We rent out carton-palletizing cells to packing firms for their busy seasons. The cells move from site to site, run two shifts a day and are set up by people who did not buy them, so we need a six-axis robot arm with a suction gripper for them.

1. It carries 8 kg at the tool flange, gripper included, and reaches 1,389 mm from the base's vertical axis to the wrist centre.
2. It lifts cartons from above. They weigh up to 4.5 kg, and their tops measure 360 × 200 mm or more.
3. It swings at least 150° to each side. Base, shoulder and elbow turn at 110°/s or faster, and every wrist axis at 150°/s or faster. It can turn a carton by 100° either way.
4. It returns to a taught point within ±0.5 mm.
5. Complete, it weighs no more than 210 kg. A crane hook lifts it off the truck in one piece.
6. It bolts to our floor plates, which take M16 anchors on a 320 mm square. It runs from our cabinets: six drives at 220 V three-phase, 24 V, two cables with size 10B 42-pole plugs, and air at 0.5 to 0.7 MPa in 6 mm hose. The tool flange follows ISO 9409-1-40-4-M6, since customers bring their own grippers.
7. If electricity or air fails, the arm does not sink and the carton does not fall.
8. A badly taught move that drives base, shoulder or elbow past its travel costs a small part at most.
9. It can stand unplugged for six months and then start without being zeroed again.
10. A fitter can change any motor on site with hand tools.
11. Cardboard dust must not get into joints, nor stop the gripper.

We take 400 a year. The maker is a machine builder that works in small batches. It will not buy press tools or dies for this number, and assembly is by hand.

## Design

**What the stretched arm weighs on each joint**

I split the reach into 170 mm from the swing axis to the shoulder, 560 to the elbow, then 155 up and 640 along the forearm. That gives 170 + 560 + √(155² + 640²) = 1,389 mm.

With estimated link masses, the shoulder holds 9.81 × (34 × 0.28 + 27 × 0.60 + 15 × 1.05 + 8 × 1.22) ≈ 500 N m at full stretch. The elbow holds 9.81 × (27 × 0.04 + 15 × 0.49 + 8 × 0.66) ≈ 134 N m. The base holds no weight, but it must start and stop about 61 kg m².

**Which reducers hold half a millimetre**

At 1,389 mm, 0.5 mm is 1.2 arc-minutes. A planetary gearbox with 5 arc-minutes of play would lose 2 mm, so J1 to J3 get cycloidal reducers and the wrist gets strain-wave units.

| Axis | Motor | Ratio | Rated / peak, N m | Speed |
|---|---|---|---|---|
| J1 | 1 kW | 133 | 425 / 1,225 | 130°/s |
| J2 | 1.5 kW | 121 | 580 / 1,500 | 130°/s |
| J3 | 1 kW | 121 | 167 / 412 | 130°/s |
| J4 | 200 W | 75 | 33 / 73 | 270°/s |
| J5 | 200 W | 100 | 21 / 44 | 170°/s |
| J6 | 100 W | 50 | 11 / 33 | 455°/s |

J2 has 580 against 500 N m and J3 has 167 against 134. J1's peak gives 1,225 / 61 = 20 rad/s² before the rotor's share. With the gripper pointing down, J4 and J5 carry almost no standing torque. Swinging 8 kg at 0.3 m with 20 rad/s² asks 14 N m. J1's start at full stretch asks more of J4: 8 × 1.39 × 20 × 0.3 = 67 N m, close to its peak of 73. The acceleration allowed with a load must still be worked out.

**Keeping the cables inside the swing**

A motor on the swing axis would be simplest, but the cables would then loop round the outside, among the pallets. I use a hollow J1 reducer with a fixed tube up its middle. The motor stands 84 mm beside the axis and drives through 22 and 90 teeth of module 1.5.

The J3 motor could sit at the shoulder and pull a rod. That would save 7.4 × 9.81 × 0.56 = 41 N m at J2, but it adds two pivots and cuts the elbow's travel. The motor goes on the elbow.

J4's motor lies 40 mm beside the forearm axis, so the wrist leads also pass through the middle. J5's motor sits back in the forearm and drives by belt, and J6's lies inside the wrist.

**Iron below, aluminium above**

At 400 a year without dies, the links are sand castings, milled on their joint faces. The base is cast iron. Turret and lower arm are ductile iron, because J2's stops strike between them, and the turret also carries the lifting eyes. Elbow, forearm and wrist are A356: each extra kilogram at the forearm's centre costs J2 10 N m.

The lower arm is a channel, open on one side and braced by two crosses of ribs. A closed box would be stiffer in twist but needs an enclosed core. At the waist, two walls of about 8.5 × 52 mm and a 7 mm back give some 56,000 mm³, so 1,500 N m makes 27 MPa.

In each large joint, the motor's and reducer's pilots face opposite ways and cannot be cut in one clamping. A 40 H7 passage is bored with the reducer's pilot, and the motor's pilot is then set out from it.

**What gives way in an overrun**

The stretched arm at 130°/s brings ½ × 61 × 2.27² ≈ 160 J to the J1 stop, before the rotor's share. A rigid stop would pass that into the castings. Instead, a dog on the turret meets a soft steel pin of 22 mm in a polyurethane sleeve, 2° past the range. Its plastic moment is 235 × 22³ / 6 = 417 N m, so at a 30 mm lever it bends at about 14 kN, or at about 18 kN if the bar yields at 300 MPa.

J2 has a steel block that meets polyurethane pads. J3 has a steel striker with a buffer on each side, 96 mm from the axis. I estimate 15 kN there, and 27 kN if the drive keeps pushing. The striker's blade then sees 27,000 × 14 / (25 × 18² / 6) = 280 MPa, and normalised C45 yields at about 305. If it bends, the striker is the small part to replace.

**A gripper that leaves room for the carton**

Four 54 mm cups on 268 × 120 mm span 322 × 174 mm. At −0.6 bar each pulls 2,290 mm² × 0.06 = 137 N, or 550 N together, against 49 N for a 5 kg carton. Swung at 20 × 1.39 = 28 m/s², with a friction of 0.5, it needs 5 × (9.81 + 28 / 0.5) = 329 N. Plate and spacer are aluminium, which keeps the gripper near 3 kg.

The suction valve is normally open, so losing 24 V leaves the vacuum on. If air fails, a check valve holds it. To drop the carton, the controller pulses a release valve. A filter stands between cups and ejector.

**Leads that twist**

Power and encoder leads are separate screened robot cables, rated for 360° of twist per metre. At J1 the shortest turns 170° over 590 mm, or 288° per metre. At J4 it is 180° over 520 mm, or 346°. With this gripper's outside conduit, the controller limits J4 to ±100°, J5 to ±125° and J6 to ±120°.

The looms are threaded with slim connectors already on. The leads of J1 and J2 part on brackets under the base deck, those of J3 in the valve box, and those of the wrist in the rear cap. Conduit and glands are split and close round the cables afterwards.

**Bought parts and dust**

Motors with brakes and absolute encoders, reducers, bearings, seals, pneumatics and connectors are bought. Lip seals and O-rings close the greased joints. A 5.2 Ah battery behind the connector plate keeps the encoders' count. Its board has a second inlet, so a fresh pack goes on before the old one comes off.

**Order of assembly and service**

1. The J1 reducer goes into the turret and the turret on to the base. Tube and main loom follow from below, the leads of J1 and J2 from above, and then the bottom cover.
2. Then come the J1 motor, J2 reducer, lower arm and J2 motor.
3. The elbow is built at the bench with its J4 drive and hung on the arm. J3 motor, forearm, wrist, valve box and gripper follow.

J2's rear stop is bolted on, so the J1 motor can lift out. The arm must be propped before the J2 or J3 motor comes off, because the brake goes with it. A loose prop can slip, so the arm must come with an adjustable strut to bolt across each of these joints, worked out from 500 and 134 N m. Each needs enough bolt points that it never has to line up with the joint's axis, where it would hold nothing.

**Check against the brief**

1. Payload and reach: met with the load hanging, at 8 kg and 1,389 mm. Held out level, J5 allows 21 / (8 × 9.81) = 0.27 m, and the cups lie at 0.32 m. A full load may not be held sideways.
2. Cartons: met, with about 5 kg left and cups inside the smallest top.
3. Travel and speed: met, at ±170°, 130°/s, 170°/s for the slowest wrist axis, and ±120° for the carton.
4. Repeatability: to be tested.
5. Mass: budgeted at 187 kg; lifting: missed. The pieces may add up to about 202 kg, so the first arm is weighed. Each M12 eye carries roughly 100 kg; how the folded arm hangs is to be tested. Before that, a lifting pose must be worked out with the centre of gravity below the eyes and in line with them, and with the sling clear of the arm; if there is none, the eyes move up.
6. Interfaces: met, with 18 mm anchor holes on a 320 mm square, six 220 V motors, two 42-pole size 10B sockets, a 6 mm air union and four M6 on a 40 mm circle. The reducers' pilots and bolt circles are assumed for their class and must be confirmed with the supplier, as must the ejector's vacuum at 0.5 MPa.
7. Power or air failure: missed for a leaky carton when the air fails, the rest to be tested. Every axis has a brake, of which J2's must hold 500 / 121 = 4.1 N m, and the circuit keeps the vacuum. How long a leaky carton holds is open. A vacuum tank that opens to the cups when the air fails must hold it until the controller, warned by a pressure switch at the air inlet, has set it down; the leakiest carton decides its volume. A blackout may stop the compressor as well as the controller, and how long the carton then hangs must be checked.
8. Overrun: to be tested. At 27 kN I estimate up to 140 MPa in the elbow casting, against about 160 allowed in temper T6, which the model's material doesn't name yet. The shock in the J3 reducer and the force on J2's pads must still be worked out. J4 to J6 have only the controller's limits.
9. Storage: met only if a fresh pack goes in beforehand, at 5.2 Ah / 1 mA = 5,200 hours, or seven months. A part-used pack may not last six, so the controller counts all hours without power, nights included, and calls for a new one after 5,200 − 4,400 = 800. That leaves no margin, so the encoders' real draw must be measured first.
10. Motor change: missed at J2 and J3, whose struts are still to be worked out; the others possible with hand tools, to be timed. J5's leads must be threaded through J4 again, and for J6 the gripper, flange, nose and reducer come off first.
11. Dust: to be tested. The gear rooms are sealed and the gripper's air is filtered. The J6 hub turns in a gap of 0.5 mm, and the wrist turns round J5's reducer in one of 1 mm; left open, both would let dust in. A 50 × 65 × 8 mm lip seal in the nose closes the first, on the 50 mm hub. A 63 mm rod wiper, glued into the wrist, closes the second, on the reducer's 63 mm case. Both cost some torque. J6's zero notch is only 2 mm deep and ends in front of the seal, since a deeper one would cut the rim that the lip runs on. Seal life and cable life over two shifts are also open, and reducer life must be worked out from the cell's cycle.

The volume of 400 a year suits patterns and jigs, but the long castings' edges must be broken by hand.

The model that follows still lacks the elbow's temper, the struts with their bolt points, a lifting pose with eyes to suit it, and the vacuum tank with its pressure switch. I won't release it before all of them are settled.

design.py (build123d, millimetres) builds the pieces and their assembly, and ends with product, the parts list, where each made piece names the folder of its shop programs. Its other words: bodies: what moves as one, the first standing still; joins: how the copies of a body hold; joints: a tree, each at 0 in the pose drawn; couples: gears, screws, belts and cables; cables: drawn only; order: each copy with the way it comes from, and how far; show: about six seconds of the product at work; stands: false if it is held, hung or bolted down; mounted: what a wall, door or bench holds; in_place: wound, tied or threaded where it sits; yearly: how many are made in a year; spec: the ratings, loads, sizes and flows of such a product; drives: what moves each axis; tools: tool points with their payload; unit: two parts of one bought reducer or screw. Part 1 of 5:

FILE: design.py
"""Six-axis handling arm, 8 kg at 1389 mm, with its valve box and a four-cup suction gripper."""

import math
from collections import namedtuple
from functools import cache

from build123d import *


V = Vector
X, Y, Z, ORIGIN = V(1, 0, 0), V(0, 1, 0), V(0, 0, 1), V(0, 0, 0)
ADD, CUT, KEEP = Mode.ADD, Mode.SUBTRACT, Mode.INTERSECT

# A machined face, recess or bore: its floor's middle, the way it opens, a diameter or (width, height, corner),
# its depth, the opening that is there already, whether it is an H7 fit and has a lead-in, and how far it is turned.
Seat = namedtuple("Seat", "name at way size depth cored fit lead turn", defaults=(0, False, 0, 0))
# Holes by their mouths: "drill", "ream" or "tap".
Holes = namedtuple("Holes", "name spots way d depth kind", defaults=("drill",))
# An O-ring's groove in a face: its middle, the way it opens, and the ring's bore and cord.
Groove = namedtuple("Groove", "name at way bore cord")
# A sheet angle, its foot on z = 0 and its leg along z: its middle, its width, the y of the leg's outer face, the two lengths, the foot's screws, and the leg's holes as (diameter, x, z).
Angle = namedtuple("Angle", "x width top foot length bolts holes")


def facing(at, way):
    """The work plane at a point, looking along a direction."""
    across = Y if abs(way.X) > 0.5 else X
    return Plane(at, x_dir=across - way * across.dot(way), z_dir=way)


def polar(r, angle):
    return r * math.cos(math.radians(angle)), r * math.sin(math.radians(angle))


def spots(at, way, points):
    return [facing(at, way).from_local_coords(p) for p in points]


def circle_of(pcd, count, start=0):
    return [polar(pcd / 2, start + 360 * k / count) for k in range(count)]


def corners(w, h):
    return [(w / 2, h / 2), (-w / 2, h / 2), (-w / 2, -h / 2), (w / 2, -h / 2)]


# ---------------------------------------------------------------- Axes
SHOULDER_OFFSET, SHOULDER_HEIGHT, ARM_LENGTH, ELBOW_OFFSET, FOREARM_LENGTH, WRIST_LENGTH = 170, 500, 560, 155, 640, 110
SHOULDER = V(-SHOULDER_OFFSET, 0, SHOULDER_HEIGHT)
ELBOW = SHOULDER + Z * ARM_LENGTH
BARREL = Z * ELBOW_OFFSET  # the J4 axis, seen from the elbow
WRIST = ELBOW + BARREL - X * FOREARM_LENGTH
TOOL_ROLL, J3_RANGE = -3, [-150, 80]

# ---------------------------------------------------------------- Shop sizes
STOCK, DRAFT, LEAD, EDGE_BREAK, PLAY, TIGHT = 3, 1.2, 0.5, 0.4, 0.02, 0.02
SEAL_LEAD, PRESS, FLOAT = 1, 0.07, 0.3  # lead-in for an O-ring, interference of two turned faces, end gap of a floating bearing
PITCH = {3: 0.5, 4: 0.7, 5: 0.8, 6: 1, 8: 1.25, 10: 1.5, 12: 1.75}
CLEAR = {3: 3.4, 4: 4.5, 5: 5.5, 6: 6.6, 8: 9, 10: 11, 12: 13.5}
CAP_HEAD = {3: (5.5, 2.5), 4: (7, 3), 5: (8.5, 4), 6: (10, 5), 8: (13, 6), 10: (16, 8), 12: (18, 10)}
BUTTON_HEAD = {3: (5.7, 2), 4: (7.6, 2.5)}
GROOVES = {1: (0.75, 1.3), 1.5: (1.1, 2), 2: (1.5, 2.65)}  # an O-ring's cord: its groove's depth and width
CORD, SMALL_O_RING = 2, (54, 1.5)
GROOVE_DEPTH, GROOVE_WIDTH = GROOVES[CORD]
DOWEL_D, DOWEL_LENGTH, DOWEL_SLOT = 6, 12, 9
ZERO_GAUGE = 6


def zero_notch(at, way, length=22, upright=False, depth=5):
    """One of a pair across a joint: at the axis' zero a gauge slides into both."""
    size = (ZERO_GAUGE, length) if upright else (length, ZERO_GAUGE)
    return Seat("zero notch", at - way * depth, way, (*size, ZERO_GAUGE / 2), depth)


def dowel_slot(at, way, point, centre=(0, 0), depth=DOWEL_LENGTH / 2 + 1):
    """Where a pilot or another dowel centres the mate, this dowel only clocks it: its slot points at that centre."""
    width, floor, run = DOWEL_D + PLAY, facing(at, way).from_local_coords((*point, -depth)), V(point) - V(centre)
    return Seat("dowel slot", floor, way, (DOWEL_SLOT, width, width / 2), depth, fit=True, turn=math.degrees(math.atan2(run.Y, run.X)) % 180)


# ---------------------------------------------------------------- Bought drives
# Flanges and pilots are those of the 130, 60 and 40 frames; the large motors are ordered with a short shaft
Servo = namedtuple("Servo", "frame corner flange pilot spigot pcd screw shaft reach collar length brake encoder cap key")
SERVO_1500 = Servo(130, 165, 12, 110, 5, 145, 8, 22, 40, 6, 185, 34, 30, 88, (6, 25))
SERVO_1000 = SERVO_1500._replace(length=170)
SERVO_200 = Servo(60, 80, 7, 50, 3, 70, 5, 14, 30, 5, 110, 30, 24, 52, (5, 18))
SERVO_100 = Servo(40, 54, 5, 30, 2.5, 46, 4, 8, 25, 3, 98, 28, 20, 36, None)
SHAFT_FLAT, FLAT_LENGTH, MOTOR_FLUTES, END_SHIELD, ENCODER_FLUTES = 3.5, 10, (-18, 0, 18), 8, range(40, 321, 20)
OIL_SEAL = {SERVO_200: (17, 28, 5), SERVO_100: (11, 17, 4)}  # in the noses of the small motors

# The reducers have the diameters, ratios and ratings of their classes; pilots and bolt circles are assumed
Cycloid = namedtuple("Cycloid", "d flange bolts screw spigot back body front carrier face out_bolts out_screw dowel seal")
RV_50C = Cycloid(222, 22, circle_of(208, 8, 22.5), 8, 182, 14, 193, 44, 176, 52, circle_of(140, 9, 20), 10, (70, 0), 102)
RV_60N = Cycloid(183, 24, circle_of(169, 16, 11.25), 8, 154, 22, 154, 38, 136, 48, circle_of(96, 6, 30), 12, (48, 0), 62)
RV_20E = Cycloid(145, 20, circle_of(135, 16, 11.25), 6, 124, 15, 123, 38, 105, 48, circle_of(72, 6, 30), 10, (36, 0), 42)
Wave = namedtuple("Wave", "d flange bolts body face output out_bolts cam pilot")
WAVE_20 = Wave(90, 18, circle_of(82, 8, 22.5), 70, 26, 70, circle_of(56, 8), 50, 30)
WAVE_17 = Wave(79, 8, circle_of(71, 6, 30), 63, 24, 38, circle_of(27, 8, 22.5), 42, 48)
J4_CASE_GROOVE, J4_OUTPUT_GROOVE = Groove("case O-ring", ORIGIN, Z, 74, 1), Groove("output O-ring", Z * WAVE_20.face, Z, 40, 1.5)
WRIST_GROOVE = Groove("case O-ring", -Z * WAVE_17.flange, -Z, *SMALL_O_RING)  # the size 17 units are packed with grease when they are fitted

# Bearings and lip seals: bore, outside, width
BEARING_6810, BEARING_6817, BEARING_6806, BEARING_688 = (50, 65, 7), (85, 110, 13), (30, 42, 7), (8, 16, 5)
INPUT_SEAL, TUBE_SEAL, J4_SEAL, SLEEVE_SEAL, J5_SEAL, J6_SEAL = (38, 50, 7), (36, 47, 7), (95, 115, 12), (18, 30, 5), (8, 14, 4), (50, 65, 8)
J5_WIPER = (63, 71, 6.5)  # keeps dust out between the wrist and the J5 reducer's case

# Washers: bore, outside, thickness. The bonded seal shuts the way from the grease room along a large motor's shaft; the plain one bridges a slot of the J5 motor plate
SEAL_WASHER, SLOT_WASHER = (6.7, 10, 1), (5.3, 10, 1)

# Cable clips: bore, height of its middle, thread
BASE_CLIP, TURRET_CLIP, ELBOW_CLIP, CONDUIT_GUIDE, LEAD_CLAMP, TRUNK_CLAMP = (30, 40, 6), (30, 40, 6), (20, 42, 6), (16, 13, 5), (12, 19, 4), (22, 25, 4)
STANDOFF = 25  # under each lead clamp

# The leads are threaded with their connectors on, which are slim and snap into sheet. A socket's body across (its plug is 2 less, its collar 2 more),
# and where the socket's back, its mouth and the plug's back lie from the sheet
SMALL_SOCKET, LARGE_SOCKET, SOCKET_PLAY, SOCKET_BACK, SOCKET_MOUTH, PLUG_BACK = 9, 16, 0.2, -8, 10, 16
# The large motors' plugs pass no bore, so their leads part on a bracket: those of J1 and J2 under the base's deck, those of J3 in the box
BREAK_SOCKETS = [(LARGE_SOCKET, 19), (SMALL_SOCKET, 36)]
BREAK_BRACKET = Angle(0, 26, 0, 20, 46, [(-7, -13), (7, -13)], [(d + SOCKET_PLAY, 0, z) for d, z in BREAK_SOCKETS])
# The J1 tube and the J4 sleeve are lined with PTFE between two flanged bushes: bore, outside, flange, length
TUBE_BUSH, SLEEVE_BUSH, LINER_PLAY = (30, 32, 35, 12), (14, 16, 18, 8), 0.5
BUSH_PRESS = 0.2  # the bushes' interference in the tubes' unmachined bores
CONDUIT_THREAD, CONDUIT_BORE = 32, 23

# Gears: module, teeth, face width
J1_PINION, J1_GEAR, J4_PINION, J4_GEAR = (1.5, 22, 16), (1.5, 90, 14), (1, 32, 12), (1, 48, 12)
BACKLASH = 0.08
J1_CENTRES = J1_GEAR[0] * (J1_GEAR[1] + J1_PINION[1]) / 2
J4_CENTRES = J4_GEAR[0] * (J4_GEAR[1] + J4_PINION[1]) / 2
J1_GEAR_Z, J1_GEAR_BOLTS, J4_GEAR_BOLTS = 165, circle_of(78, 6), circle_of(25, 4, 45)

# ---------------------------------------------------------------- Base
FOOT, FOOT_HEIGHT, ANCHORS = 380, 20, corners(320, 320)
DRUM_D, DRUM_WALL, BASE_HEIGHT = 354, 8, 212
DECK_UNDER, DECK_TOP = 72, 90
PORT_FACE, PORT_WIDTH, PORT_HEIGHT, PORT_WINDOW = 245, 180, 178, (140, 134, 12)
PORT = V(PORT_FACE, 0, 90)
PORT_BOLTS = [*corners(156, 152), (78, 0), (-78, 0), (0, 76), (0, -76)]
BOTTOM_COVER_D, BOTTOM_RECESS, BOTTOM_BOLTS = 350, 5, circle_of(336, 6, 30)
TUBE_PILOT, TUBE_FLANGE, TUBE_BOLTS = 40, 5, circle_of(50, 4, 45)
CABLE_ROOM_TOP, BASE_EARTH = DECK_UNDER + 4, V(46, 0, DECK_UNDER)
HARNESS_CLIP, BASE_BRACKETS = V(-105, -25, CABLE_ROOM_TOP), [V(0, y, CABLE_ROOM_TOP) for y in (-107, -134)]
# The J1 stop is a mild steel pin in a polyurethane sleeve. An overrun bends it, at about 18 kN over 10 mm, and it is replaced
STOP_AT, STOP_BOSS, STOP_PIN_D, STOP_PIN_SUNK, STOP_SLEEVE = V(208, 0, 194), (80, 60, 12), 22, 32, (32, 40)
STOP_SCREW = STOP_AT - V(0, STOP_PIN_D / 2, 10)
J1_DRAIN = V(0, -40, DECK_UNDER)  # grease goes in over the reducer and out under it
J1_ZERO = V(-60, 160, 0)
BASE_CUTS = [
    Seat("foot", X * 28, -Z, (FOOT + 66, FOOT + 10, 12), STOCK + 1, (150, 200, 40)),
    Seat("cover recess", Z * BOTTOM_RECESS, -Z, BOTTOM_COVER_D + 2, BOTTOM_RECESS, 312),
    Seat("deck underside", Z * DECK_UNDER, -Z, 180, STOCK + 1),
    Holes("carrier screws", spots(Z * DECK_UNDER, -Z, RV_50C.out_bolts), -Z, CLEAR[10], 24),
    Holes("tube screws", spots(Z * DECK_UNDER, -Z, TUBE_BOLTS), -Z, 4, 9, "tap"),
    Seat("tube mouth", Z * (DECK_UNDER + 3), -Z, TUBE_PILOT, 3, 0, False, SEAL_LEAD),
    Holes("harness clip", [HARNESS_CLIP], -Z, BASE_CLIP[2], 14, "tap"),
    Holes("bracket screws", [p + V(-v, u, 0) for p in BASE_BRACKETS for u, v in BREAK_BRACKET.bolts], -Z, 4, 7.5, "tap"),
    Holes("earth screw", [BASE_EARTH], -Z, 4, 9, "tap"),
    Holes("cover screws", spots(Z * BOTTOM_RECESS, -Z, BOTTOM_BOLTS), -Z, 4, 10, "tap"),
    Seat("drum rim", Z * BASE_HEIGHT, Z, DRUM_D + 4, STOCK + 1, 322),
    Seat("pilot rim", Z * (DECK_TOP + 6), Z, 200, STOCK + 1, 164),
    Seat("carrier pilot", Z * DECK_TOP, Z, RV_50C.carrier, 6, 0, True, LEAD),
    Seat("tube pilot", Z * (DECK_UNDER - 1), Z, TUBE_PILOT, DECK_TOP - DECK_UNDER + 1, 0, True, LEAD),
    zero_notch(J1_ZERO + Z * BASE_HEIGHT, Z, 28, upright=True),
    Seat("drain channel", V(0, J1_DRAIN.Y + 9, DECK_TOP - 3), Z, (16, 34, 8), 3),
    Holes("drain fitting", [J1_DRAIN], -Z, 14, DECK_TOP - DECK_UNDER, "tap"),
    Seat("stop seat", STOP_AT, Z, STOP_SLEEVE[0] + 16, STOCK + 1),
    Seat("stop pin", STOP_AT - Z * STOP_PIN_SUNK, Z, STOP_PIN_D, STOP_PIN_SUNK, 0, True, LEAD),
    *[Seat("anchor seat", p, Z, 36, 3) for p in spots(Z * (FOOT_HEIGHT - 2), Z, ANCHORS)],
    Holes("anchor bolts M16", spots(ORIGIN, Z, ANCHORS), -Z, 18, FOOT_HEIGHT),
    dowel_slot(Z * DECK_TOP, Z, RV_50C.dowel),
    Holes("stop pin screw", [STOP_SCREW - Y * 19], -Y, 6, 22, "tap"),
    Seat("connector face", PORT, X, (PORT_WIDTH + 12, PORT_HEIGHT + 16, 10), STOCK + 1, (130, 124, 12)),
    Holes("plate screws", spots(PORT, X, PORT_BOLTS), X, 4, 9, "tap"),
]
BASE_CLAMPING = Holes("clamping holes", spots(Z * (DECK_TOP - 2), Z, circle_of(260, 4, 45)), Z, 9, 13)  # hold it on the mill, plugged afterwards

# ---------------------------------------------------------------- Shoulder and elbow joints, along y from the middle plane
MOTOR_FACE, CASE_SEAT, HOUSING_END, HUB_FACE = -20, 32, 70, 72
CARRIER_FACE = CASE_SEAT + RV_60N.face
GREASE_GAP = 4  # behind the reducer's case


def motor_seat(at, way, face, turn=0):
    """Face, pilot, seal seat and threads for a frame 130 servo."""
    m, pilot = SERVO_1500, SERVO_1500.spigot + 1
    return [
        Seat("motor face", at, way, face, STOCK + 1),
        Seat("motor pilot", at - way * pilot, way, m.pilot, pilot, 0, True, LEAD),
        Seat("input seal seat", at - way * (pilot + INPUT_SEAL[2]), way, INPUT_SEAL[1], INPUT_SEAL[2], 0, True, LEAD),
        Holes("motor screws", spots(at, way, circle_of(m.pcd, 4, 45 + turn)), way, m.screw, 15, "tap"),
    ]


def joint_seats(at, rv, rim, rim_stock=STOCK):
    """A joint housing: the servo on its near side, the reducer's case on its far side. The input passage is finished with the case's pilot, and the motor's pilot is centred on it."""
    return [
        *motor_seat(at + Y * MOTOR_FACE, -Y, (142, 142, 12)),
        Seat("housing rim", at + Y * HOUSING_END, Y, rim, rim_stock + 1, rv.d - 10),
        Seat("case recess", at + Y * CASE_SEAT, Y, rv.d + 2, HOUSING_END - CASE_SEAT, rv.spigot - 10, False, LEAD),
        Seat("case pilot", at + Y * (CASE_SEAT - rv.back - GREASE_GAP), Y, rv.spigot, rv.back + GREASE_GAP, rv.spigot - 12, True, SEAL_LEAD),
        Seat("input passage", at + Y * (MOTOR_FACE - STOCK - 1), Y, 40, STOCK + 2 - MOTOR_FACE, 0, True),
        Holes("case screws", spots(at + Y * CASE_SEAT, Y, rv.bolts), Y, rv.screw, 18, "tap"),
        zero_notch(at + V(rv.d / 2 + 5, HOUSING_END, 0), Y),
    ]


def grease_port(at, way, depth):
    """A plug's thread; through a thick wall the tap drill goes on as the grease way."""
    return [Holes("grease port", [at], way, 8, depth, "tap")] if depth < 20 else [*grease_port(at, way, 11), Holes("grease way", [at], way, 8 - PITCH[8], depth)]


# ---------------------------------------------------------------- Turret
DISC_D, DISC_UNDER, DISC_EDGE, DISC_TOP, FLOOR_UNDER, FLOOR_TOP = 378, 215, 230, 242, 219, 232
BOWL = [(228, -170), (280, -173), (335, -189), (390, -217), (450, -254)]  # height, and x of the flared front
BOWL_R, BOWL_WALL, BOWL_FLAT = 170, 10, -130
PEAKS = [V(-14, -121, 447), V(-14, 208, 432)]  # eyes for a two-leg sling; the far one stands outside the lower arm's sweep however its ring is turned
SCOOP = [(-290, 470), (-250, 428), (-222, 401), (-192, 380), (-155, 371), (-107, 381), (-66, 408), (-28, 452)]
WALL_TOP = [(2, 460), (4, 411), (76, 364), (78, 262), (200, 262), (200, 460)]
SIDE_PAD, SIDE_PAD_SIZE = V(-15, -152, 328), (110, 88, 12)
LUG_D, PEDESTAL = 208, [(-150, 228), (-70, 228), (-70, 480), (-236, 480), (-246, 455)]
# The J2 stops: a block keyed into the lower arm squeezes a polyurethane pad, and lies flat on it at these angles
J2_STOP_R, J2_STOP_ANGLES, STOP_BLOCK, STOP_SLOT, STOP_BOLTS = 122, (125, -90), (40, 30, 48), 8, [(-10, 0), (10, 0)]
STOP_PAD, PAD_BACK, PAD_BOLTS, PAD_SEAT, PAD_Y = (40, 30, 25), 4, [(-11, 0), (11, 0)], 39, 49
J2_PADS = [Plane(Pos(SHOULDER) * Rot(0, -angle, 0) * facing(V(-side * PAD_SEAT, PAD_Y, J2_STOP_R), X * side).location) for angle, side in zip(J2_STOP_ANGLES, (1, -1))]
FRONT_STOP = [(88, PAD_SEAT), (138, PAD_SEAT), (138, 52), (112, 104), (88, 104)]
REAR_STOP, REAR_STOP_BOLTS, REAR_LEDGE = (40, 60, 42), [(0, 0), (0, -20)], 12  # bolted on, so that the J1 motor lifts out
J2_REAR_STOP = SHOULDER + V(98, PAD_Y, -PAD_SEAT - REAR_STOP[1] / 2)
J1_MOTOR_ANGLE = 74
J1_MOTOR = V(*polar(J1_CENTRES, J1_MOTOR_ANGLE), FLOOR_TOP)
J1_MOTOR_BOSSES = spots(J1_MOTOR, Z, circle_of(SERVO_1000.pcd, 4, 45 + J1_MOTOR_ANGLE))
J1_CASE_SEAT, J1_BEARING_Z, J1_FLOAT = DECK_TOP + RV_50C.face, 187, 0.5  # the upper bearing slides in its seat
TURRET_GLAND = V(-118, HOUSING_END, 366)
J1_GREASE = V(0, -68, FLOOR_TOP)
CLIP_ANGLE, CLIP_HEIGHT, CLIP_POST = -45, 280, (16, 24, 4)  # the harness is held over the J1 tube
J2_GREASE = SHOULDER + V(0, -16, 78)
TURRET_CUTS = [
    Seat("reducer face", Z * J1_CASE_SEAT, -Z, 244, STOCK + 1, 168),
    Seat("case pilot", Z * (J1_CASE_SEAT + 16), -Z, RV_50C.spigot, 16, 168, True, SEAL_LEAD),
    Seat("gear room", Z * (J1_BEARING_Z - 1), -Z, 146, 30, 0),
    Seat("centre bearing seat", Z * (J1_BEARING_Z + BEARING_6810[2] + J1_FLOAT), -Z, BEARING_6810[1] + PLAY, BEARING_6810[2] + J1_FLOAT + 1, 0, True, LEAD),
    Seat("bearing relief", Z * (J1_BEARING_Z + BEARING_6810[2] + 2), -Z, 60, 2),
    Seat("tube passage", Z * (FLOOR_TOP + STOCK + 1), -Z, 40, 41, 0, True),  # the J1 motor's pilot is set out from it
    Holes("case screws", spots(Z * J1_CASE_SEAT, -Z, RV_50C.bolts), -Z, 8, 16, "tap"),
    zero_notch(J1_ZERO + V(0, 8, DISC_UNDER), -Z, 36, upright=True, depth=3),
    *motor_seat(J1_MOTOR, Z, 124, J1_MOTOR_ANGLE),
    *[Seat("motor boss", p, Z, 26, STOCK + 1) for p in J1_MOTOR_BOSSES],
    Seat("tube pad", Z * FLOOR_TOP, Z, 72, STOCK + 1),
    Seat("tube seal seat", Z * (FLOOR_TOP - TUBE_SEAL[2]), Z, TUBE_SEAL[1], TUBE_SEAL[2], 0, True, LEAD),
    Seat("pinion pocket", J1_MOTOR - Z * 70, Z, 40, 57),
    Seat("plug seat", J1_GREASE, Z, 26, STOCK + 1),
    *grease_port(J1_GREASE, Z, 16),
    Holes("harness clip", [V(*polar(TURRET_CLIP[1] + CLIP_POST[0], CLIP_ANGLE), CLIP_HEIGHT)], V(polar(1, CLIP_ANGLE)), TURRET_CLIP[2], CLIP_POST[0] + 2, "tap"),
    *[Seat("eye bolt seat", p, Z, 60, 8) for p in PEAKS],
    Holes("eye bolts", PEAKS, Z, 12, 24, "tap"),
    *joint_seats(SHOULDER, RV_60N, LUG_D + 1),
    Seat("plug seat", J2_GREASE, -Y, 16, 8),
    *grease_port(J2_GREASE, -Y, CASE_SEAT - RV_60N.back - J2_GREASE.Y),
    Seat("side pad", SIDE_PAD, -Y, (120, 98, 12), STOCK + 1),
    Holes("fork bracket threads", spots(SIDE_PAD, -Y, corners(88, 62)), -Y, 8, 14, "tap"),
    Seat("gland seat", TURRET_GLAND, Y, CONDUIT_THREAD + 22, STOCK + 1),
    Holes("conduit fitting", [TURRET_GLAND], Y, CONDUIT_THREAD, 16, "tap"),
    Holes("front pad screws", [J2_PADS[0].from_local_coords(p) for p in PAD_BOLTS], J2_PADS[0].z_dir, 5, 10, "tap"),
    Seat("rear stop seat", J2_REAR_STOP + Z * 2, X, (REAR_STOP[0] + 22, REAR_STOP[1] + 4, 10), REAR_LEDGE + 1),
    Holes("rear stop screws", spots(J2_REAR_STOP, X, REAR_STOP_BOLTS), X, 10, 20.5, "tap"),
    Seat("gate", V(0, DISC_D / 2, 210), Y, (70, 54, 10), 37),
]

# ---------------------------------------------------------------- Lower arm, from the shoulder axis
ARM_WAIST, ARM_HUBS, ARM_BLEND, ARM_BACK, ARM_WALL, ARM_RIB = 114, (192, 144), 150, 176, 7, 6
ARM_SIDE = [(100, -110), (118, -110), (ARM_BACK, 110), (ARM_BACK, 445), (112, 560), (103, 645), (88, 645), (88, 481), (117, 415), (117, 125), (100, 70)]
ARM_POCKET, ARM_CROSSES, CROSS_HEIGHT = (144, 440), (207, 351), 76
ARM_TOP, HUB_SEATS, HUB_RECESSES = Z * ARM_LENGTH, (102, 95), (128, 98)
CLAMP_SEATS, CLAMP_BOLTS = [V(0, ARM_BACK + 2, z) for z in ARM_CROSSES], [(-24, 0), (24, 0)]
J2_STRIKER, STOP_BOSS_AT, STOP_BOSS_SIZE = V(0, HUB_FACE + STOP_SLOT, J2_STOP_R), V(0, HUB_FACE, J2_STOP_R - 12), (64, 56)
# The J3 stop: a steel striker, keyed into the arm, has a polyurethane buffer on each side of its blade. An overrun at full speed brings 56 J with load and rotor,
# and squeezes a buffer 8 mm at 15 kN; 27 kN if the drive goes on pushing with its peak torque.
STRIKER, STRIKER_FOOT, STRIKER_BLADE, STRIKER_BOLTS, BUFFER = (55, 25, 43), 16, 18, [(-17, 0), (17, 0)], (25, 20, 6)
J3_STOP_R, STRIKER_SEAT, STRIKER_SUNK, STRIKER_TURN, BUFFER_HEIGHT, J3_OVERRUN = 96, 104, 12, -9, 30, 2
J3_STRIKER = facing(ARM_TOP + Y * STRIKER_SEAT, -Y).location * Rot(0, 0, STRIKER_TURN) * Pos(0, -J3_STOP_R)
ARM_CLAMPING = Holes("clamping holes", [V(x, ARM_BACK, z) for z in (156, 279, 402) for x in (-18, 18)], Y, 8, ARM_WALL + 1)  # hold it on the mill
ARM_ENDS = list(zip((ORIGIN, ARM_TOP), (RV_60N, RV_20E), ARM_HUBS, HUB_SEATS, HUB_RECESSES))
ARM_CUTS = [
    *[c for at, rv, hub, seat, recess in ARM_ENDS for c in (
        Seat("hub face", at + Y * HUB_FACE, -Y, hub + 8, STOCK + 1, rv.carrier - 12),
        zero_notch(at + V(hub / 2 - 4, HUB_FACE, 0), -Y),
        Seat("carrier pilot", at + Y * CARRIER_FACE, -Y, rv.carrier, CARRIER_FACE - HUB_FACE, 0, True, LEAD),
        Holes("carrier screws", spots(at + Y * CARRIER_FACE, Y, rv.out_bolts), -Y, CLEAR[rv.out_screw], seat - CARRIER_FACE + STOCK + 1),
        dowel_slot(at + Y * CARRIER_FACE, -Y, rv.dowel),
        Seat("screw seat", at + Y * seat, Y, recess - 6, STOCK + 1),
        *grease_port(at + Y * seat, Y, seat - CARRIER_FACE + 3))],
    Seat("stop boss", STOP_BOSS_AT, -Y, (STOP_BOSS_SIZE[0] + 8, STOP_BOSS_SIZE[1] + 8, 10), STOCK + 1),
    Seat("stop slot", J2_STRIKER + Z * 3, -Y, (STOP_BLOCK[0], STOP_BLOCK[1] + 26, 10), STOP_SLOT, 0, True),
    Holes("stop screws", spots(J2_STRIKER, -Y, STOP_BOLTS), -Y, 10, 20, "tap"),
    Seat("striker slot", J3_STRIKER.position, -Y, (STRIKER[0], STRIKER[1] + 16, 8), STRIKER_FOOT + 1, 0, True, turn=STRIKER_TURN),
    Holes("striker screws", [(J3_STRIKER * Pos(p)).position for p in STRIKER_BOLTS], -Y, 8, 15, "tap"),
    *[c for p in CLAMP_SEATS for c in (Seat("clamp pad", p, Y, (76, 32, 10), STOCK + 1), Holes("clamp screws", spots(p, Y, CLAMP_BOLTS), Y, 5, 12, "tap"))],
]

# ---------------------------------------------------------------- Elbow housing and rear cap, from the elbow axis
BARREL_D, BARREL_FRONT, BARREL_WALL, TAIL_END, TAIL = 165, -205, 7, 49, (168, 124, 40)
BLOCK, BLOCK_FAR, J3_HOUSING_D = 150, 54, 162
GUSSET, GUSSET_HOLE, GUSSET_BORE, GUSSET_THICK = [(-70, -12), (-172, 90), (-70, 90)], V(-98, -17, 56), 16, 41
# The bosses that the J3 buffers meet, drawn about the striker as it lands. The front one stands on the gusset, with a channel for the J3 leads.
BUFFER_REACH, J3_BOSS_TOP, CHANNEL_FLOOR, CHANNEL_WIDTH = STRIKER_BLADE / 2 + BUFFER[1], 85, 42, 24
FRONT_BOSS = [(-BUFFER_REACH, -66), (-BUFFER_REACH, -109), (-41, -120), (-104, -120), (-104, -66)]
REAR_BOSS = [(BUFFER_REACH, -66), (BUFFER_REACH, -110), (44, -110), (72, -72), (72, -24)]
ELBOW_CLIP_SEAT = V(BLOCK / 2 - 0.15, 14, 58)
POST_TOP, POST_GRID = V(-63, 0, 245), corners(124, 100)
BULKHEAD, J4_ROOM, J4_PLATE_SEAT, J4_PLATE, J4_PLATE_THICK, J4_GASKET, J4_GASKET_FITTED = -38, 92, 20, (148, 102, 32), 12, 0.5, 0.4
J4_PLATE_BOLTS, J4_PLATE_DOWELS = [*corners(112, 76), *corners(52, 90)], [(42, 42), (-62, -12)]  # the dowels set the gears' centres
J4_MOTOR_FACE = J4_PLATE_SEAT + J4_GASKET_FITTED + J4_PLATE_THICK
J4_SEAL_X, J4_BEARING_X = -193, -181
J3_GREASE, J4_GREASE = V(0, 8, -82), [BARREL + V(-15, 66, z) for z in (-40, 40)]  # J4 has an inlet and an outlet
CAP_BOLTS = [(26, 55), (-26, 55), (0, -55)]
ELBOW_CUTS = [
    *joint_seats(ORIGIN, RV_20E, J3_HOUSING_D + 2, J3_BOSS_TOP - HOUSING_END),
    Holes("harness hole", [GUSSET_HOLE], -Y, GUSSET_BORE, CHANNEL_FLOOR - GUSSET_HOLE.Y + 3),
    Holes("cable clip", [ELBOW_CLIP_SEAT], X, ELBOW_CLIP[2], 10, "tap"),
    *[c for p in J4_GREASE for c in (Seat("plug seat", p, Y, 16, 11), *grease_port(p, Y, 18))],
    zero_notch(BARREL + V(BARREL_FRONT + 14, -BARREL_D / 2 - 3, 0), -Y, 36),
    Seat("barrel face", BARREL + X * BARREL_FRONT, -X, BARREL_D + 8, STOCK + 1, 98),
    Seat("flange recess", BARREL + X * J4_SEAL_X, -X, 144, J4_SEAL_X - BARREL_FRONT, 98, False, LEAD),
    Seat("seal seat", BARREL + X * J4_BEARING_X, -X, J4_SEAL[1], J4_SEAL[2], 98, True, LEAD),
    Seat("bearing seat", BARREL + X * (J4_BEARING_X + BEARING_6817[2]), -X, BEARING_6817[1] - TIGHT, BEARING_6817[2], 98, True, LEAD),
    Seat("tail face", BARREL + X * TAIL_END, X, (TAIL[0] + 8, TAIL[1] + 4, 30), STOCK + 1, (134, 86, 26)),
    Seat("motor plate seat", BARREL + X * J4_PLATE_SEAT, X, J4_PLATE, TAIL_END - J4_PLATE_SEAT, (60, 60, 20), True),
    Seat("gear room", BARREL + X * (BULKHEAD + 6), X, J4_ROOM, J4_PLATE_SEAT - BULKHEAD - 6, 80),
    Seat("reducer pilot", BARREL + X * BULKHEAD, X, WAVE_20.d, 6, 62, True),
    Seat("output passage", BARREL + X * (BULKHEAD - 15), X, WAVE_20.body + 2, 15, 62, True),
    Holes("reducer screws", spots(BARREL + X * BULKHEAD, X, WAVE_20.bolts), X, 4, 9, "tap"),
    Holes("plate screws", spots(BARREL + X * J4_PLATE_SEAT, X, J4_PLATE_BOLTS), X, 4, 9, "tap"),
    Holes("plate dowels", spots(BARREL + X * J4_PLATE_SEAT, X, J4_PLATE_DOWELS), X, DOWEL_D, DOWEL_LENGTH / 2, "ream"),
    Holes("cap screws", spots(BARREL + X * TAIL_END, X, CAP_BOLTS), X, 4, 10, "tap"),
    *[Seat("post", p, Z, 26, STOCK + 1) for p in spots(POST_TOP, Z, POST_GRID)],
    Holes("box screws", spots(POST_TOP, Z, POST_GRID), Z, 6, 13, "tap"),
    Seat("plug seat", J3_GREASE, -Z, (40, 60, 10), STOCK + 1),
    *grease_port(J3_GREASE, -Z, 28),
]
CAP, CAP_TAPER, CAP_LENGTH, CAP_EDGE, CAP_WALL, CAP_LUG = (167, 122, 40), 3, 110, 14, 4, 8
CAP_FLUTES = [V(u, v + math.copysign(10, v), 0) for u, v in CAP_BOLTS]
# A shelf on the J4 motor plate carries a power and a signal socket for each of J4, J5 and J6, as (y, distance from the plate), and a clamp for the leads that twist
WRIST_POWER_SOCKETS, WRIST_SIGNAL_SOCKETS, SHELF_CLAMP = {4: (-19, 74), 5: (-28, 28), 6: (-28, 14)}, {4: (-19, 90), 5: (-42, 28), 6: (-42, 14)}, (-35, 60)
SHELF = Angle(-29, 44, -17, 23, 100, [(-15, -33), (-39, -33)],
              [(CLEAR[4], *SHELF_CLAMP), *((SMALL_SOCKET + SOCKET_PLAY, *p) for p in (*WRIST_POWER_SOCKETS.values(), *WRIST_SIGNAL_SOCKETS.values()))])
# The two cables leave by a straight slot that is open to the rim, so that the cap slides off while they stay plugged in.
# A slit rubber tongue slides in a groove round the slot, and stays on them; its holes as (diameter, distance from the rim)
CAP_SLOT, TONGUE_WIDTH, TONGUE_THICK, TONGUE_LIP, TONGUE_BACK, CAP_PAD = 18, 22, 4, 2, 4, (34, 20, 3)
TONGUE_HOLES = [(8, 62), (8, 73)]
CAP_GROMMET = V(-27, -60, TONGUE_HOLES[1][1])
TONGUE_GROOVE = Seat("tongue groove", CAP_GROMMET + V(0, TONGUE_LIP + TONGUE_THICK, -50), -Y, (TONGUE_WIDTH, TONGUE_WIDTH + 100, TONGUE_WIDTH / 2), TONGUE_THICK)
CAP_CUTS = [
    Seat("rim", ORIGIN, -Z, (TAIL[0] + 8, TAIL[1] + 12, 30), STOCK + 1, (130, 80, 30)),
    Holes("cap screws", spots(ORIGIN, Z, CAP_BOLTS), -Z, CLEAR[4], CAP_LUG + 1),
    Seat("grommet pad", CAP_GROMMET - Z * 30, -Y, (36, 110, 10), STOCK + 1),
    Seat("cable slot", CAP_GROMMET + V(0, 12, -40), -Y, (CAP_SLOT, CAP_SLOT + 80, CAP_SLOT / 2), 12),
]

# ---------------------------------------------------------------- Forearm, covers and wrist, from the wrist centre
FLANGE_BACK, FLANGE_THICK, FLANGE_BOLTS, FLANGE_DOWEL, FLANGE_PILOT = FOREARM_LENGTH + BARREL_FRONT - 2, 19, circle_of(128, 12, 15), (0, 64), 76
FOREARM_HEIGHT, FOREARM_SIDE, FOREARM_SPAN, NECK_D = 104, 66, 312, 102
FORK_GAP, FORK_ROOT, BAY_FLOOR, BAY_HEIGHT = 88, 102, 54, 82
BAY_MID, BAY = X * FOREARM_SPAN / 2, (FOREARM_SPAN + BAY_HEIGHT, BAY_HEIGHT, BAY_HEIGHT / 2)
COVER_BOLTS = [*corners(130, 92), (FOREARM_SPAN / 2 + 46, 0), (-FOREARM_SPAN / 2 - 46, 0)]
COVER_HEIGHT, COVER_SKIRT, COVER_FLAT, COVER_WALL, COVER_LUG = 25, 7, 70, 3.5, 4
BELT_CENTRES, BELT_PITCH, BELT_WIDTH, BELT_Y, PULLEY_TEETH = 232, 5, 9, 72.5, (18, 36)
J5_MOTOR, J5_PLATE, J5_PLATE_THICK, J5_PLATE_BOLTS = V(BELT_CENTRES, -BAY_FLOOR, 0), (132, 76, 6), 6, corners(108, 52)
JACK_AT, JACK_BLOCK, JACK_BOLTS, JACK_HEIGHT = J5_MOTOR - X * 77, (10, 36, 10), [(0, 12), (0, -12)], 4
TRUNNION_PILOT, TRUNNION_FLANGE, TRUNNION_BOLTS = 44, 5, circle_of(54, 4, 45)
LEAD_CLAMP_X, J6_SOCKET_X, J6_SOCKET_BOLTS = 322, 320, [(20, 14), (20, -14)]
J5_ZERO = V(48, 0, 24)  # at zero a gauge pin goes through the far cheek into the wrist
CONDUIT_HOLDER, GUIDE_TURN = V(84, 51, 51.1), 20
ZERO_PLATE, ZERO_PLATE_THICK = (10, 18, 1), 0.5  # on the wrist's near side; it faces the cover's front screw when J5 is at zero
J5_BORES = [Seat(name, way * (FORK_GAP / 2 - 1), way, d, BAY_FLOOR - FORK_GAP / 2 + 1, 0, True, LEAD) for name, way, d in (("reducer pilot", -Y, WAVE_17.body), ("trunnion pilot", Y, TRUNNION_PILOT))]
FOREARM_CUTS = [
    *[c for way in (-Y, Y) for c in (
        Seat("cover face", BAY_MID + way * FOREARM_SIDE, way, (BAY[0] + 30, BAY[1] + 30, BAY[2] + 15), STOCK + 1, (BAY[0] - 10, BAY[1] - 10, BAY[2] - 5)),
        Seat("bay", BAY_MID + way * BAY_FLOOR, way, BAY, FOREARM_SIDE - BAY_FLOOR),
        Holes("cover screws", spots(BAY_MID + way * FOREARM_SIDE, way, COVER_BOLTS), way, 4, 10, "tap"))],
    *J5_BORES,
    Holes("reducer screws", spots(-Y * BAY_FLOOR, Y, WAVE_17.bolts), -Y, 4, 12, "tap"),
    Holes("motor plate screws", spots(J5_MOTOR, -Y, J5_PLATE_BOLTS), -Y, 5, 12, "tap"),
    Holes("tension block screws", spots(JACK_AT, -Y, JACK_BOLTS), -Y, 4, 12, "tap"),
    Holes("trunnion screws", spots(Y * BAY_FLOOR, Y, TRUNNION_BOLTS), Y, 4, 12, "tap"),
    Holes("zero pin", [J5_ZERO + Y * BAY_FLOOR], Y, ZERO_GAUGE, 11, "ream"),
    Holes("lead clamp", [V(LEAD_CLAMP_X, -BAY_FLOOR, 0)], -Y, CLEAR[4], 11),
    Holes("socket screws", spots(V(J6_SOCKET_X, BAY_FLOOR, 0), Y, J6_SOCKET_BOLTS), Y, 4, 12, "tap"),
    Holes("conduit holder", [CONDUIT_HOLDER], Z, CONDUIT_GUIDE[2], 8, "tap"),
    zero_notch(V(FLANGE_BACK - FLANGE_THICK / 2, -BARREL_D / 2 - 3, 0), -Y, 36),
    Seat("flange face", X * FLANGE_BACK, X, BARREL_D + 8, STOCK + 1, 56),
    Seat("shaft pilot", X * (FLANGE_BACK - 5), X, FLANGE_PILOT, 5, 56, True, LEAD),
    Holes("flange screws", spots(X * FLANGE_BACK, X, FLANGE_BOLTS), X, CLEAR[6], FLANGE_THICK + 1),
    Holes("flange dowel", spots(X * FLANGE_BACK, X, [FLANGE_DOWEL]), X, DOWEL_D, 7, "ream"),
]
COVER_CUTS = [
    Seat("rim", ORIGIN, -Z, (BAY[0] + 30, BAY[1] + 30, BAY[2] + 15), STOCK + 1, (BAY[0] - 4, BAY[1] - 4, BAY[2] - 2)),
    Holes("screw holes", spots(ORIGIN, Z, COVER_BOLTS), -Z, CLEAR[4], COVER_LUG + 2),
    *[Seat("screw seat", p, Z, 12, 18) for p in spots(Z * COVER_LUG, Z, [(u + math.copysign(2, u) * (v == 0), v + math.copysign(2, v) * (v != 0)) for u, v in COVER_BOLTS])],
]
WRIST_SIDE, WRIST_FRONT, WRIST_BACK, WRIST_CORNER, WRIST_BOLTS, WRIST_BORE = 84, 52, 62, 8, corners(68, 68), 60
J5_OUTPUT, J5_WALL = BAY_FLOOR - WAVE_17.face, 5
J6_PLATE_THICK, J6_PLATE_SPIGOT, NOSE_LENGTH, NOSE_LUG, J6_SEAL_SEAT = 6, 9, 48, 12, 38
J6_CASE = WRIST_FRONT + J6_PLATE_THICK + WAVE_17.flange
J6_OUTPUT = J6_CASE + WAVE_17.face
WRIST_CUTS = [
    Seat("front face", -X * WRIST_FRONT, -X, (WRIST_SIDE + 8, WRIST_SIDE + 8, 10), STOCK + 1, (34, 34, 10)),
    Seat("motor plate pilot", -X * (WRIST_FRONT - 15), -X, WRIST_BORE, 15, 50, True, LEAD),
    Holes("reducer screws", spots(-X * WRIST_FRONT, -X, WAVE_17.bolts), -X, 4, 13, "tap"),
    Holes("nose screws", spots(-X * WRIST_FRONT, -X, WRIST_BOLTS), -X, 4, 10, "tap"),
    Seat("rear face", X * WRIST_BACK, X, (WRIST_SIDE + 8, WRIST_SIDE + 8, 10), STOCK + 1, (40, 60, 12)),
    Holes("cover screws", spots(X * WRIST_BACK, X, WRIST_BOLTS), X, 4, 10, "tap"),
    Seat("reducer recess", -Y * (J5_OUTPUT + 2), -Y, WAVE_17.body + 2, WRIST_SIDE / 2 - J5_OUTPUT - 2, 0, False, LEAD),
    Seat("wiper seat", -Y * (WRIST_SIDE / 2 - J5_WIPER[2]), -Y, J5_WIPER[1], J5_WIPER[2], 0, True, LEAD),
    Seat("output pilot", -Y * J5_OUTPUT, -Y, WAVE_17.output, 2, 0, True),
    Holes("output screws", spots(-Y * J5_OUTPUT, Y, WAVE_17.out_bolts), -Y, CLEAR[4], 9),
    Seat("bearing seat", Y * (WRIST_SIDE / 2 - BEARING_6806[2] - FLOAT), Y, BEARING_6806[1] + PLAY, BEARING_6806[2] + FLOAT, 0, True, LEAD),  # the bearing comes on the trunnion, and floats here
    Seat("screw seat and cable way", -Y * (J5_OUTPUT - J5_WALL), Y, 38, WRIST_SIDE / 2 - BEARING_6806[2] + J5_OUTPUT - J5_WALL),
    Holes("zero pin", [J5_ZERO + Y * WRIST_SIDE / 2], Y, ZERO_GAUGE, 6, "ream"),
]

# ---------------------------------------------------------------- Valve box, from the middle of its underside
BOX_AT, BOX, SHEET, BEND, BOX_LIP, BOX_GAP, BOX_RELIEF = V(-47, 0, POST_TOP.Z), (278, 214, 102), 2, 2, 20, 0.6, 5
BOX_FEET = [(POST_TOP.X - BOX_AT.X + u, v) for u, v in POST_GRID]
LID_BOLTS, CLINCH_HOLE = corners(BOX[0] - 24, BOX[1] - 28), 5.4
BOX_CONDUIT, BOX_GLANDS, BOX_EXHAUST, TRUNK_CLAMP_Z, BOX_BRACKET_Z = (-70, 80), [(-10, 84), (70, 84), (102, 84)], (100, 30), 38, 52
BOX_EARTHS, LID_EARTH = [(-20, 42), (22, 66)], (-10, -30)  # one screw for the earth lead from the base, one for the lid's strap
TOOL_GLAND, SENSOR_HOLE = (-83, 32), (-41, 73)
# What stands in the box: place and size
BOX_UNITS = {"Terminal strip": ((-10, 8), (120, 32, 40)), "Solenoid valve": ((96, -83), (60, 22, 44)), "Release valve": ((96, -50), (60, 22, 44)), "Ejector": ((14, -83), (52, 18, 38)),
             "Check valve": ((-36, -83), (32, 16, 40)), "Vacuum filter": ((-82, -83), (44, 22, 42)), "Vacuum switch": ((-108, -16), (34, 30, 34))}
UNIT_BOLTS = {name: [(side * (size[0] / 2 - 7), 0) for side in (-1, 1)] for name, (_, size) in BOX_UNITS.items()}
UNIT_HOLES = [(x + u, y + v) for name, ((x, y), _) in BOX_UNITS.items() for u, v in UNIT_BOLTS[name]]

# ---------------------------------------------------------------- Connector plate and battery board
PORT_PLATE, PORT_THICK, GASKET, GASKET_FITTED = (170, 166, 8), 4, 2, 1.6
SOCKETS, SOCKET_WINDOW, SOCKET_BOLTS = [(-18, -46), (-18, 16)], (66, 35, 3), corners(83, 32)  # size 10B housings, whose hoods are 57 over their levers
AIR_INLET, GREASE_OUTLET, EARTH_STUDS, INSERT_DEPTH = (52, -20), (52, -48), [(38, 18), (64, 18)], 14
BOARD_AT, BOARD, BOARD_THICK, BOARD_BOLTS, SPACER = (-21, 52), (84, 26, 2), 1.6, corners(75, 18), 16
BATTERY_AT, BATTERY, BATTERY_BOLTS = (44, 46), (38, 30, 4), [(-11, 0), (11, 0)]
BOARD_INPUTS, BOARD_OUTPUTS = [(28, 5), (28, -5)], [(9 * k - 29, 8) for k in range(6)]  # a fresh pack goes on the free inlet before the old one comes off
SOCKET_HOLES = [(x + u, y + v) for x, y in SOCKETS for u, v in SOCKET_BOLTS]
BOARD_HOLES = [(BOARD_AT[0] + u, BOARD_AT[1] + v) for u, v in BOARD_BOLTS]
BATTERY_HOLES = [(BATTERY_AT[0] + u, BATTERY_AT[1] + v) for u, v in BATTERY_BOLTS]
LID_THICK, WRIST_COVER, J5_SLOT = 2, (WRIST_SIDE - 2, WRIST_SIDE - 2, 7), (12, 6, 3)

# ---------------------------------------------------------------- Tool flange ISO 9409-1-40-4-M6, and gripper
HUB_THICK, HUB_BORE, HUB_BOLTS = 10, 16, [polar(20, angle + side) for angle in (135, 225, 315) for side in (-13, 13)]  # a hub takes the reducer's screws, clear of the 25 H7 bore
TOOL_D, TOOL_RECESS, TOOL_BOLTS, TOOL_DOWEL, TOOL_THICK = 50, 25, circle_of(40, 4), polar(20, 45), WRIST_LENGTH - J6_OUTPUT - HUB_THICK
GRIP_DOWELS = [polar(26, 45), polar(20, 225)]  # the plate fits one way only
SPACER_D, SPACER_LENGTH, GRIP_PLATE, GRIP_THICK = 65, 92, (326, 170, 14), 10
CUPS, CUP_D, STEM_LENGTH, GRIP_SLOT, TEES = corners(268, 120), 54, 80, (12, 78, 6), [(151, -24), (151, 24)]
GRIP_SLOTS = [(u, 0) for u, _ in CUPS[:2]]


# ---------------------------------------------------------------- Turned pieces: sections as (diameter, height, chamfer)
def tip(gear):
    return gear[0] * (gear[1] + 2)


def pulley_d(teeth):
    """Outside diameter of an HTD 5M pulley."""
    return teeth * BELT_PITCH / math.pi - 1.14


BELT_LOW, BELT_HIGH, PULLEY_RIM, RING_BORE = BELT_Y - BAY_FLOOR - 0.3, BELT_Y - BAY_FLOOR + BELT_WIDTH + 0.5, 1.2, 23
PULLEY_GROOVE = (2.2, 1.6, 7, 0.5)  # HTD 5M: depth, root radius, flank angle, tip radius
KEYWAY = {22: (6, 13.8), 14: (5, 9.3)}  # DIN 6885: width, and height from the axis
SET_SCREW_Z, HUB_D = 12, 28
INPUT_BEARINGS, PULLEY_SKIRT, PULLEY_WEB, PULLEY_TOP, PULLEY_BORE = (10.5, 21), 15, 27, 30.5, 24  # the outer bearing lies inside the pulley, under the belt
BOSS_TOP = INPUT_BEARINGS[1] + BEARING_688[2]
J1_NECK_D, J1_NECK_Z, KEYWAY_END = 28, 38, 35

KEYWAY_RELIEF = (KEYWAY_END - 4, KEYWAY_END, 28.4)  # the slotting tool runs out in it: two heights and a diameter
J1_TEETH_Z, J4_TEETH_Z, TUBE_GROOVE_Z, J4_SHAFT_END = 52, 24, 7, BULKHEAD - WAVE_20.face - BARREL_FRONT + 2
TUBE_END = 159
CABLE_TUBE = [(TUBE_BUSH[1], -TUBE_FLANGE, LEAD), (59, -TUBE_FLANGE, LEAD), (59, 0), (TUBE_PILOT - PLAY, 0), (TUBE_PILOT - PLAY, 17, LEAD), (TUBE_SEAL[0], 17),
              (TUBE_SEAL[0], TUBE_END, 1), (TUBE_BUSH[1], TUBE_END, LEAD)]
J1_PINION_BLANK = [(22, 6, LEAD), (INPUT_SEAL[0], 6, LEAD), (INPUT_SEAL[0], J1_NECK_Z, LEAD), (J1_NECK_D, J1_NECK_Z), (J1_NECK_D, J1_TEETH_Z), (tip(J1_PINION), J1_TEETH_Z),
                   (tip(J1_PINION), J1_TEETH_Z + J1_PINION[2]), (11, J1_TEETH_Z + J1_PINION[2]), (11, 50), (CLEAR[6], 50), (CLEAR[6], 40.5), (22, 40.5)]
J1_GEAR_BLANK = [(42, 0, LEAD), (tip(J1_GEAR), 0), (tip(J1_GEAR), J1_GEAR[2]), (54, J1_GEAR[2], 1), (54, J1_BEARING_Z - J1_GEAR_Z), (BEARING_6810[0], J1_BEARING_Z - J1_GEAR_Z),
                 (BEARING_6810[0], 29, LEAD), (42, 29, LEAD)]
J4_SHAFT = [(66, -4, 1), (FLANGE_PILOT - 4 * PLAY, -4, LEAD), (FLANGE_PILOT - 4 * PLAY, 0), (142, 0, LEAD), (142, 12, LEAD), (J4_SEAL[0], 12), (J4_SEAL[0], 26 - FLOAT, SEAL_LEAD), (BEARING_6817[0], 26 - FLOAT),
            (BEARING_6817[0], 41, 1), (78, 41), (78, J4_SHAFT_END + 4, LEAD), (WAVE_20.output, J4_SHAFT_END + 4, LEAD), (WAVE_20.output, J4_SHAFT_END), (SLEEVE_SEAL[1], J4_SHAFT_END, LEAD),
            (SLEEVE_SEAL[1], J4_SHAFT_END - SLEEVE_SEAL[2]), (22, J4_SHAFT_END - SLEEVE_SEAL[2]), (22, J4_SHAFT_END - 8), (66, J4_SHAFT_END - 8)]
J4_GEAR_BLANK = [(WAVE_20.pilot, 0, LEAD), (tip(J4_GEAR), 0), (tip(J4_GEAR), J4_GEAR[2]), (19, J4_GEAR[2], 0.2), (19, 6), (WAVE_20.pilot, 6)]
SLEEVE_HEAD, SLEEVE_STEP, SLEEVE_END, SLEEVE_TOP = 20, 3, -98, J4_PLATE_THICK - 0.2
J4_SLEEVE = [(SLEEVE_BUSH[1], SLEEVE_END, 0.3), (SLEEVE_SEAL[0], SLEEVE_END, LEAD), (SLEEVE_SEAL[0], SLEEVE_STEP), (SLEEVE_HEAD + 2 * TIGHT, SLEEVE_STEP, 0.3), (SLEEVE_HEAD + 2 * TIGHT, SLEEVE_TOP),
             (SLEEVE_BUSH[1], SLEEVE_TOP, 0.3)]  # it ends 14 beyond the spinning wave generator
TUBE_LINER, SLEEVE_LINER = (round(length - 2 * bush[3] - LINER_PLAY, 1) for length, bush in ((TUBE_END + TUBE_FLANGE, TUBE_BUSH), (SLEEVE_TOP - SLEEVE_END, SLEEVE_BUSH)))
J4_PINION_BLANK = [(14, 5, LEAD), (HUB_D, 5, LEAD), (HUB_D, J4_TEETH_Z, 1), (tip(J4_PINION), J4_TEETH_Z), (tip(J4_PINION), J4_TEETH_Z + J4_PINION[2]), (14, J4_TEETH_Z + J4_PINION[2], LEAD)]
MOTOR_PULLEY = [(14, 5, LEAD), (HUB_D, 5, LEAD), (HUB_D, BELT_LOW - PULLEY_RIM), (33, BELT_LOW - PULLEY_RIM), (33, BELT_LOW), (pulley_d(PULLEY_TEETH[0]), BELT_LOW),
                (pulley_d(PULLEY_TEETH[0]), BELT_HIGH), (RING_BORE + PRESS, BELT_HIGH), (RING_BORE + PRESS, BELT_HIGH + 2, 0.3), (14, BELT_HIGH + 2, LEAD)]
PULLEY_RING = [(RING_BORE, BELT_HIGH), (33, BELT_HIGH, LEAD), (33, BELT_HIGH + 2), (RING_BORE, BELT_HIGH + 2)]
INPUT_SHAFT = [(0, -2), (BEARING_688[0], -2, 0.3), (BEARING_688[0], BOSS_TOP + 0.1), (10, BOSS_TOP + 0.1), (10, PULLEY_WEB), (PULLEY_BORE + PRESS, PULLEY_WEB, 0.3),
               (PULLEY_BORE + PRESS, PULLEY_TOP), (0, PULLEY_TOP)]
INPUT_PULLEY = [(32, PULLEY_SKIRT, LEAD), (62, PULLEY_SKIRT, LEAD), (62, BELT_LOW), (pulley_d(PULLEY_TEETH[1]), BELT_LOW), (pulley_d(PULLEY_TEETH[1]), PULLEY_TOP, 0.3),
                (PULLEY_BORE, PULLEY_TOP, 0.3), (PULLEY_BORE, PULLEY_WEB), (32, PULLEY_WEB)]
INPUT_SEAT, INPUT_SHOULDER = BEARING_688[1] - TIGHT / 2, INPUT_BEARINGS[0] + BEARING_688[2]
BEARING_CAP = [(WAVE_17.pilot, 8, LEAD), (WAVE_17.d, 8, LEAD), (WAVE_17.d, 13, LEAD), (26, 13), (26, BOSS_TOP, LEAD), (INPUT_SEAT, BOSS_TOP, 0.3), (INPUT_SEAT, INPUT_BEARINGS[1]),
               (J5_SEAL[1], INPUT_BEARINGS[1], 0.3), (J5_SEAL[1], INPUT_SHOULDER, 0.3), (INPUT_SEAT, INPUT_SHOULDER), (INPUT_SEAT, INPUT_BEARINGS[0], 0.3), (WAVE_17.pilot, INPUT_BEARINGS[0])]
TRUNNION = [(24, -19, 1), (BEARING_6806[0], -19, LEAD), (BEARING_6806[0], -12), (33, -12), (33, -10), (TRUNNION_PILOT - PLAY, -10, LEAD), (TRUNNION_PILOT - PLAY, 0), (64, 0),
            (64, TRUNNION_FLANGE, LEAD), (24, TRUNNION_FLANGE, 2)]
J6_PLATE = [(SERVO_100.pilot, -J6_PLATE_SPIGOT, LEAD), (WRIST_BORE - 4 * PLAY, -J6_PLATE_SPIGOT, LEAD), (WRIST_BORE - 4 * PLAY, 0), (WAVE_17.d - PLAY, 0), (WAVE_17.d - PLAY, J6_PLATE_THICK, LEAD),
            (WAVE_17.pilot, J6_PLATE_THICK, LEAD), (WAVE_17.pilot, 3.5), (SERVO_100.pilot, 3.5)]
NOSE = [(WAVE_17.d + 0.5, 0, LEAD), (108, 0), (108, 23), (74, 40), (74, NOSE_LENGTH), (J6_SEAL[1], NOSE_LENGTH, LEAD), (J6_SEAL[1], J6_SEAL_SEAT), (TOOL_D + 1, J6_SEAL_SEAT), (TOOL_D + 1, 36), (64, 36), (64, 19), (WAVE_17.d + 0.5, 19)]
OUTPUT_HUB = [(WAVE_17.output, -2, LEAD), (TOOL_D - PLAY, -2, LEAD), (TOOL_D - PLAY, HUB_THICK, LEAD), (HUB_BORE, HUB_THICK, LEAD), (HUB_BORE, 0), (WAVE_17.output, 0)]
TOOL_FLANGE = [(12, -3), (HUB_BORE - PLAY, -3, LEAD), (HUB_BORE - PLAY, 0), (TOOL_D - PLAY, 0, LEAD), (TOOL_D - PLAY, TOOL_THICK, LEAD), (TOOL_RECESS, TOOL_THICK, LEAD), (TOOL_RECESS, TOOL_THICK - 6),
               (12, TOOL_THICK - 6)]
STOP_PIN = [(0, -STOP_PIN_SUNK), (STOP_PIN_D - 2 * PLAY, -STOP_PIN_SUNK, 1), (STOP_PIN_D - 2 * PLAY, STOP_SLEEVE[1], 1), (0, STOP_SLEEVE[1])]
GRIP_SPACER = [(18, -4), (TOOL_RECESS - PLAY, -4, LEAD), (TOOL_RECESS - PLAY, 0), (SPACER_D, 0, 1), (SPACER_D, SPACER_LENGTH, 1), (18, SPACER_LENGTH, LEAD)]


def through(points, z, size, thick, way=Z):
    return Holes("screw holes", spots(Z * z, Z, points), way, CLEAR[size], thick + 0.5)


J4_MOTOR_GROOVE, J6_MOTOR_GROOVE = Groove("motor O-ring", V(J4_CENTRES, 0, J4_PLATE_THICK), Z, *SMALL_O_RING), Groove("motor O-ring", -Z * J6_PLATE_SPIGOT, -Z, 34, 1.5)
SET_SCREW_CUTS = [Holes("set screw", [V(HUB_D / 2, 0, SET_SCREW_Z)], X, 4, 9.5, "tap")]
TUBE_CUTS = [through(TUBE_BOLTS, -TUBE_FLANGE, 4, TUBE_FLANGE, -Z)]
J1_GEAR_CUTS = [through(J1_GEAR_BOLTS, J1_GEAR[2], 5, J1_GEAR[2])]
J4_GEAR_CUTS = [through(J4_GEAR_BOLTS, J4_GEAR[2], 3, 6)]
J4_SHAFT_CUTS = [Holes("forearm screws", spots(ORIGIN, Z, FLANGE_BOLTS), -Z, 6, 14.5, "tap"), Holes("dowel", spots(ORIGIN, Z, [FLANGE_DOWEL]), -Z, DOWEL_D, 6, "ream"),
                 through(WAVE_20.out_bolts, J4_SHAFT_END, 4, 8)]
INPUT_SHAFT_CUTS = [Seat("drive flat", V(SHAFT_FLAT + 4, 0, FLAT_LENGTH - 2), -Z, (8, 16, 3.5), FLAT_LENGTH), Holes("end screw", [-Z * 2], -Z, 3, 7, "tap")]
BEARING_CAP_CUTS = [through(WAVE_17.bolts, 13, 4, 5)]
TRUNNION_CUTS = [through(TRUNNION_BOLTS, TRUNNION_FLANGE, 4, TRUNNION_FLANGE)]
J6_PLATE_CUTS = [through(WAVE_17.bolts, 0, 4, J6_PLATE_THICK, -Z), Holes("motor screws", spots(-Z * J6_PLATE_SPIGOT, Z, circle_of(SERVO_100.pcd, 4, 45)), -Z, 4, 8.5, "tap"), J6_MOTOR_GROOVE]
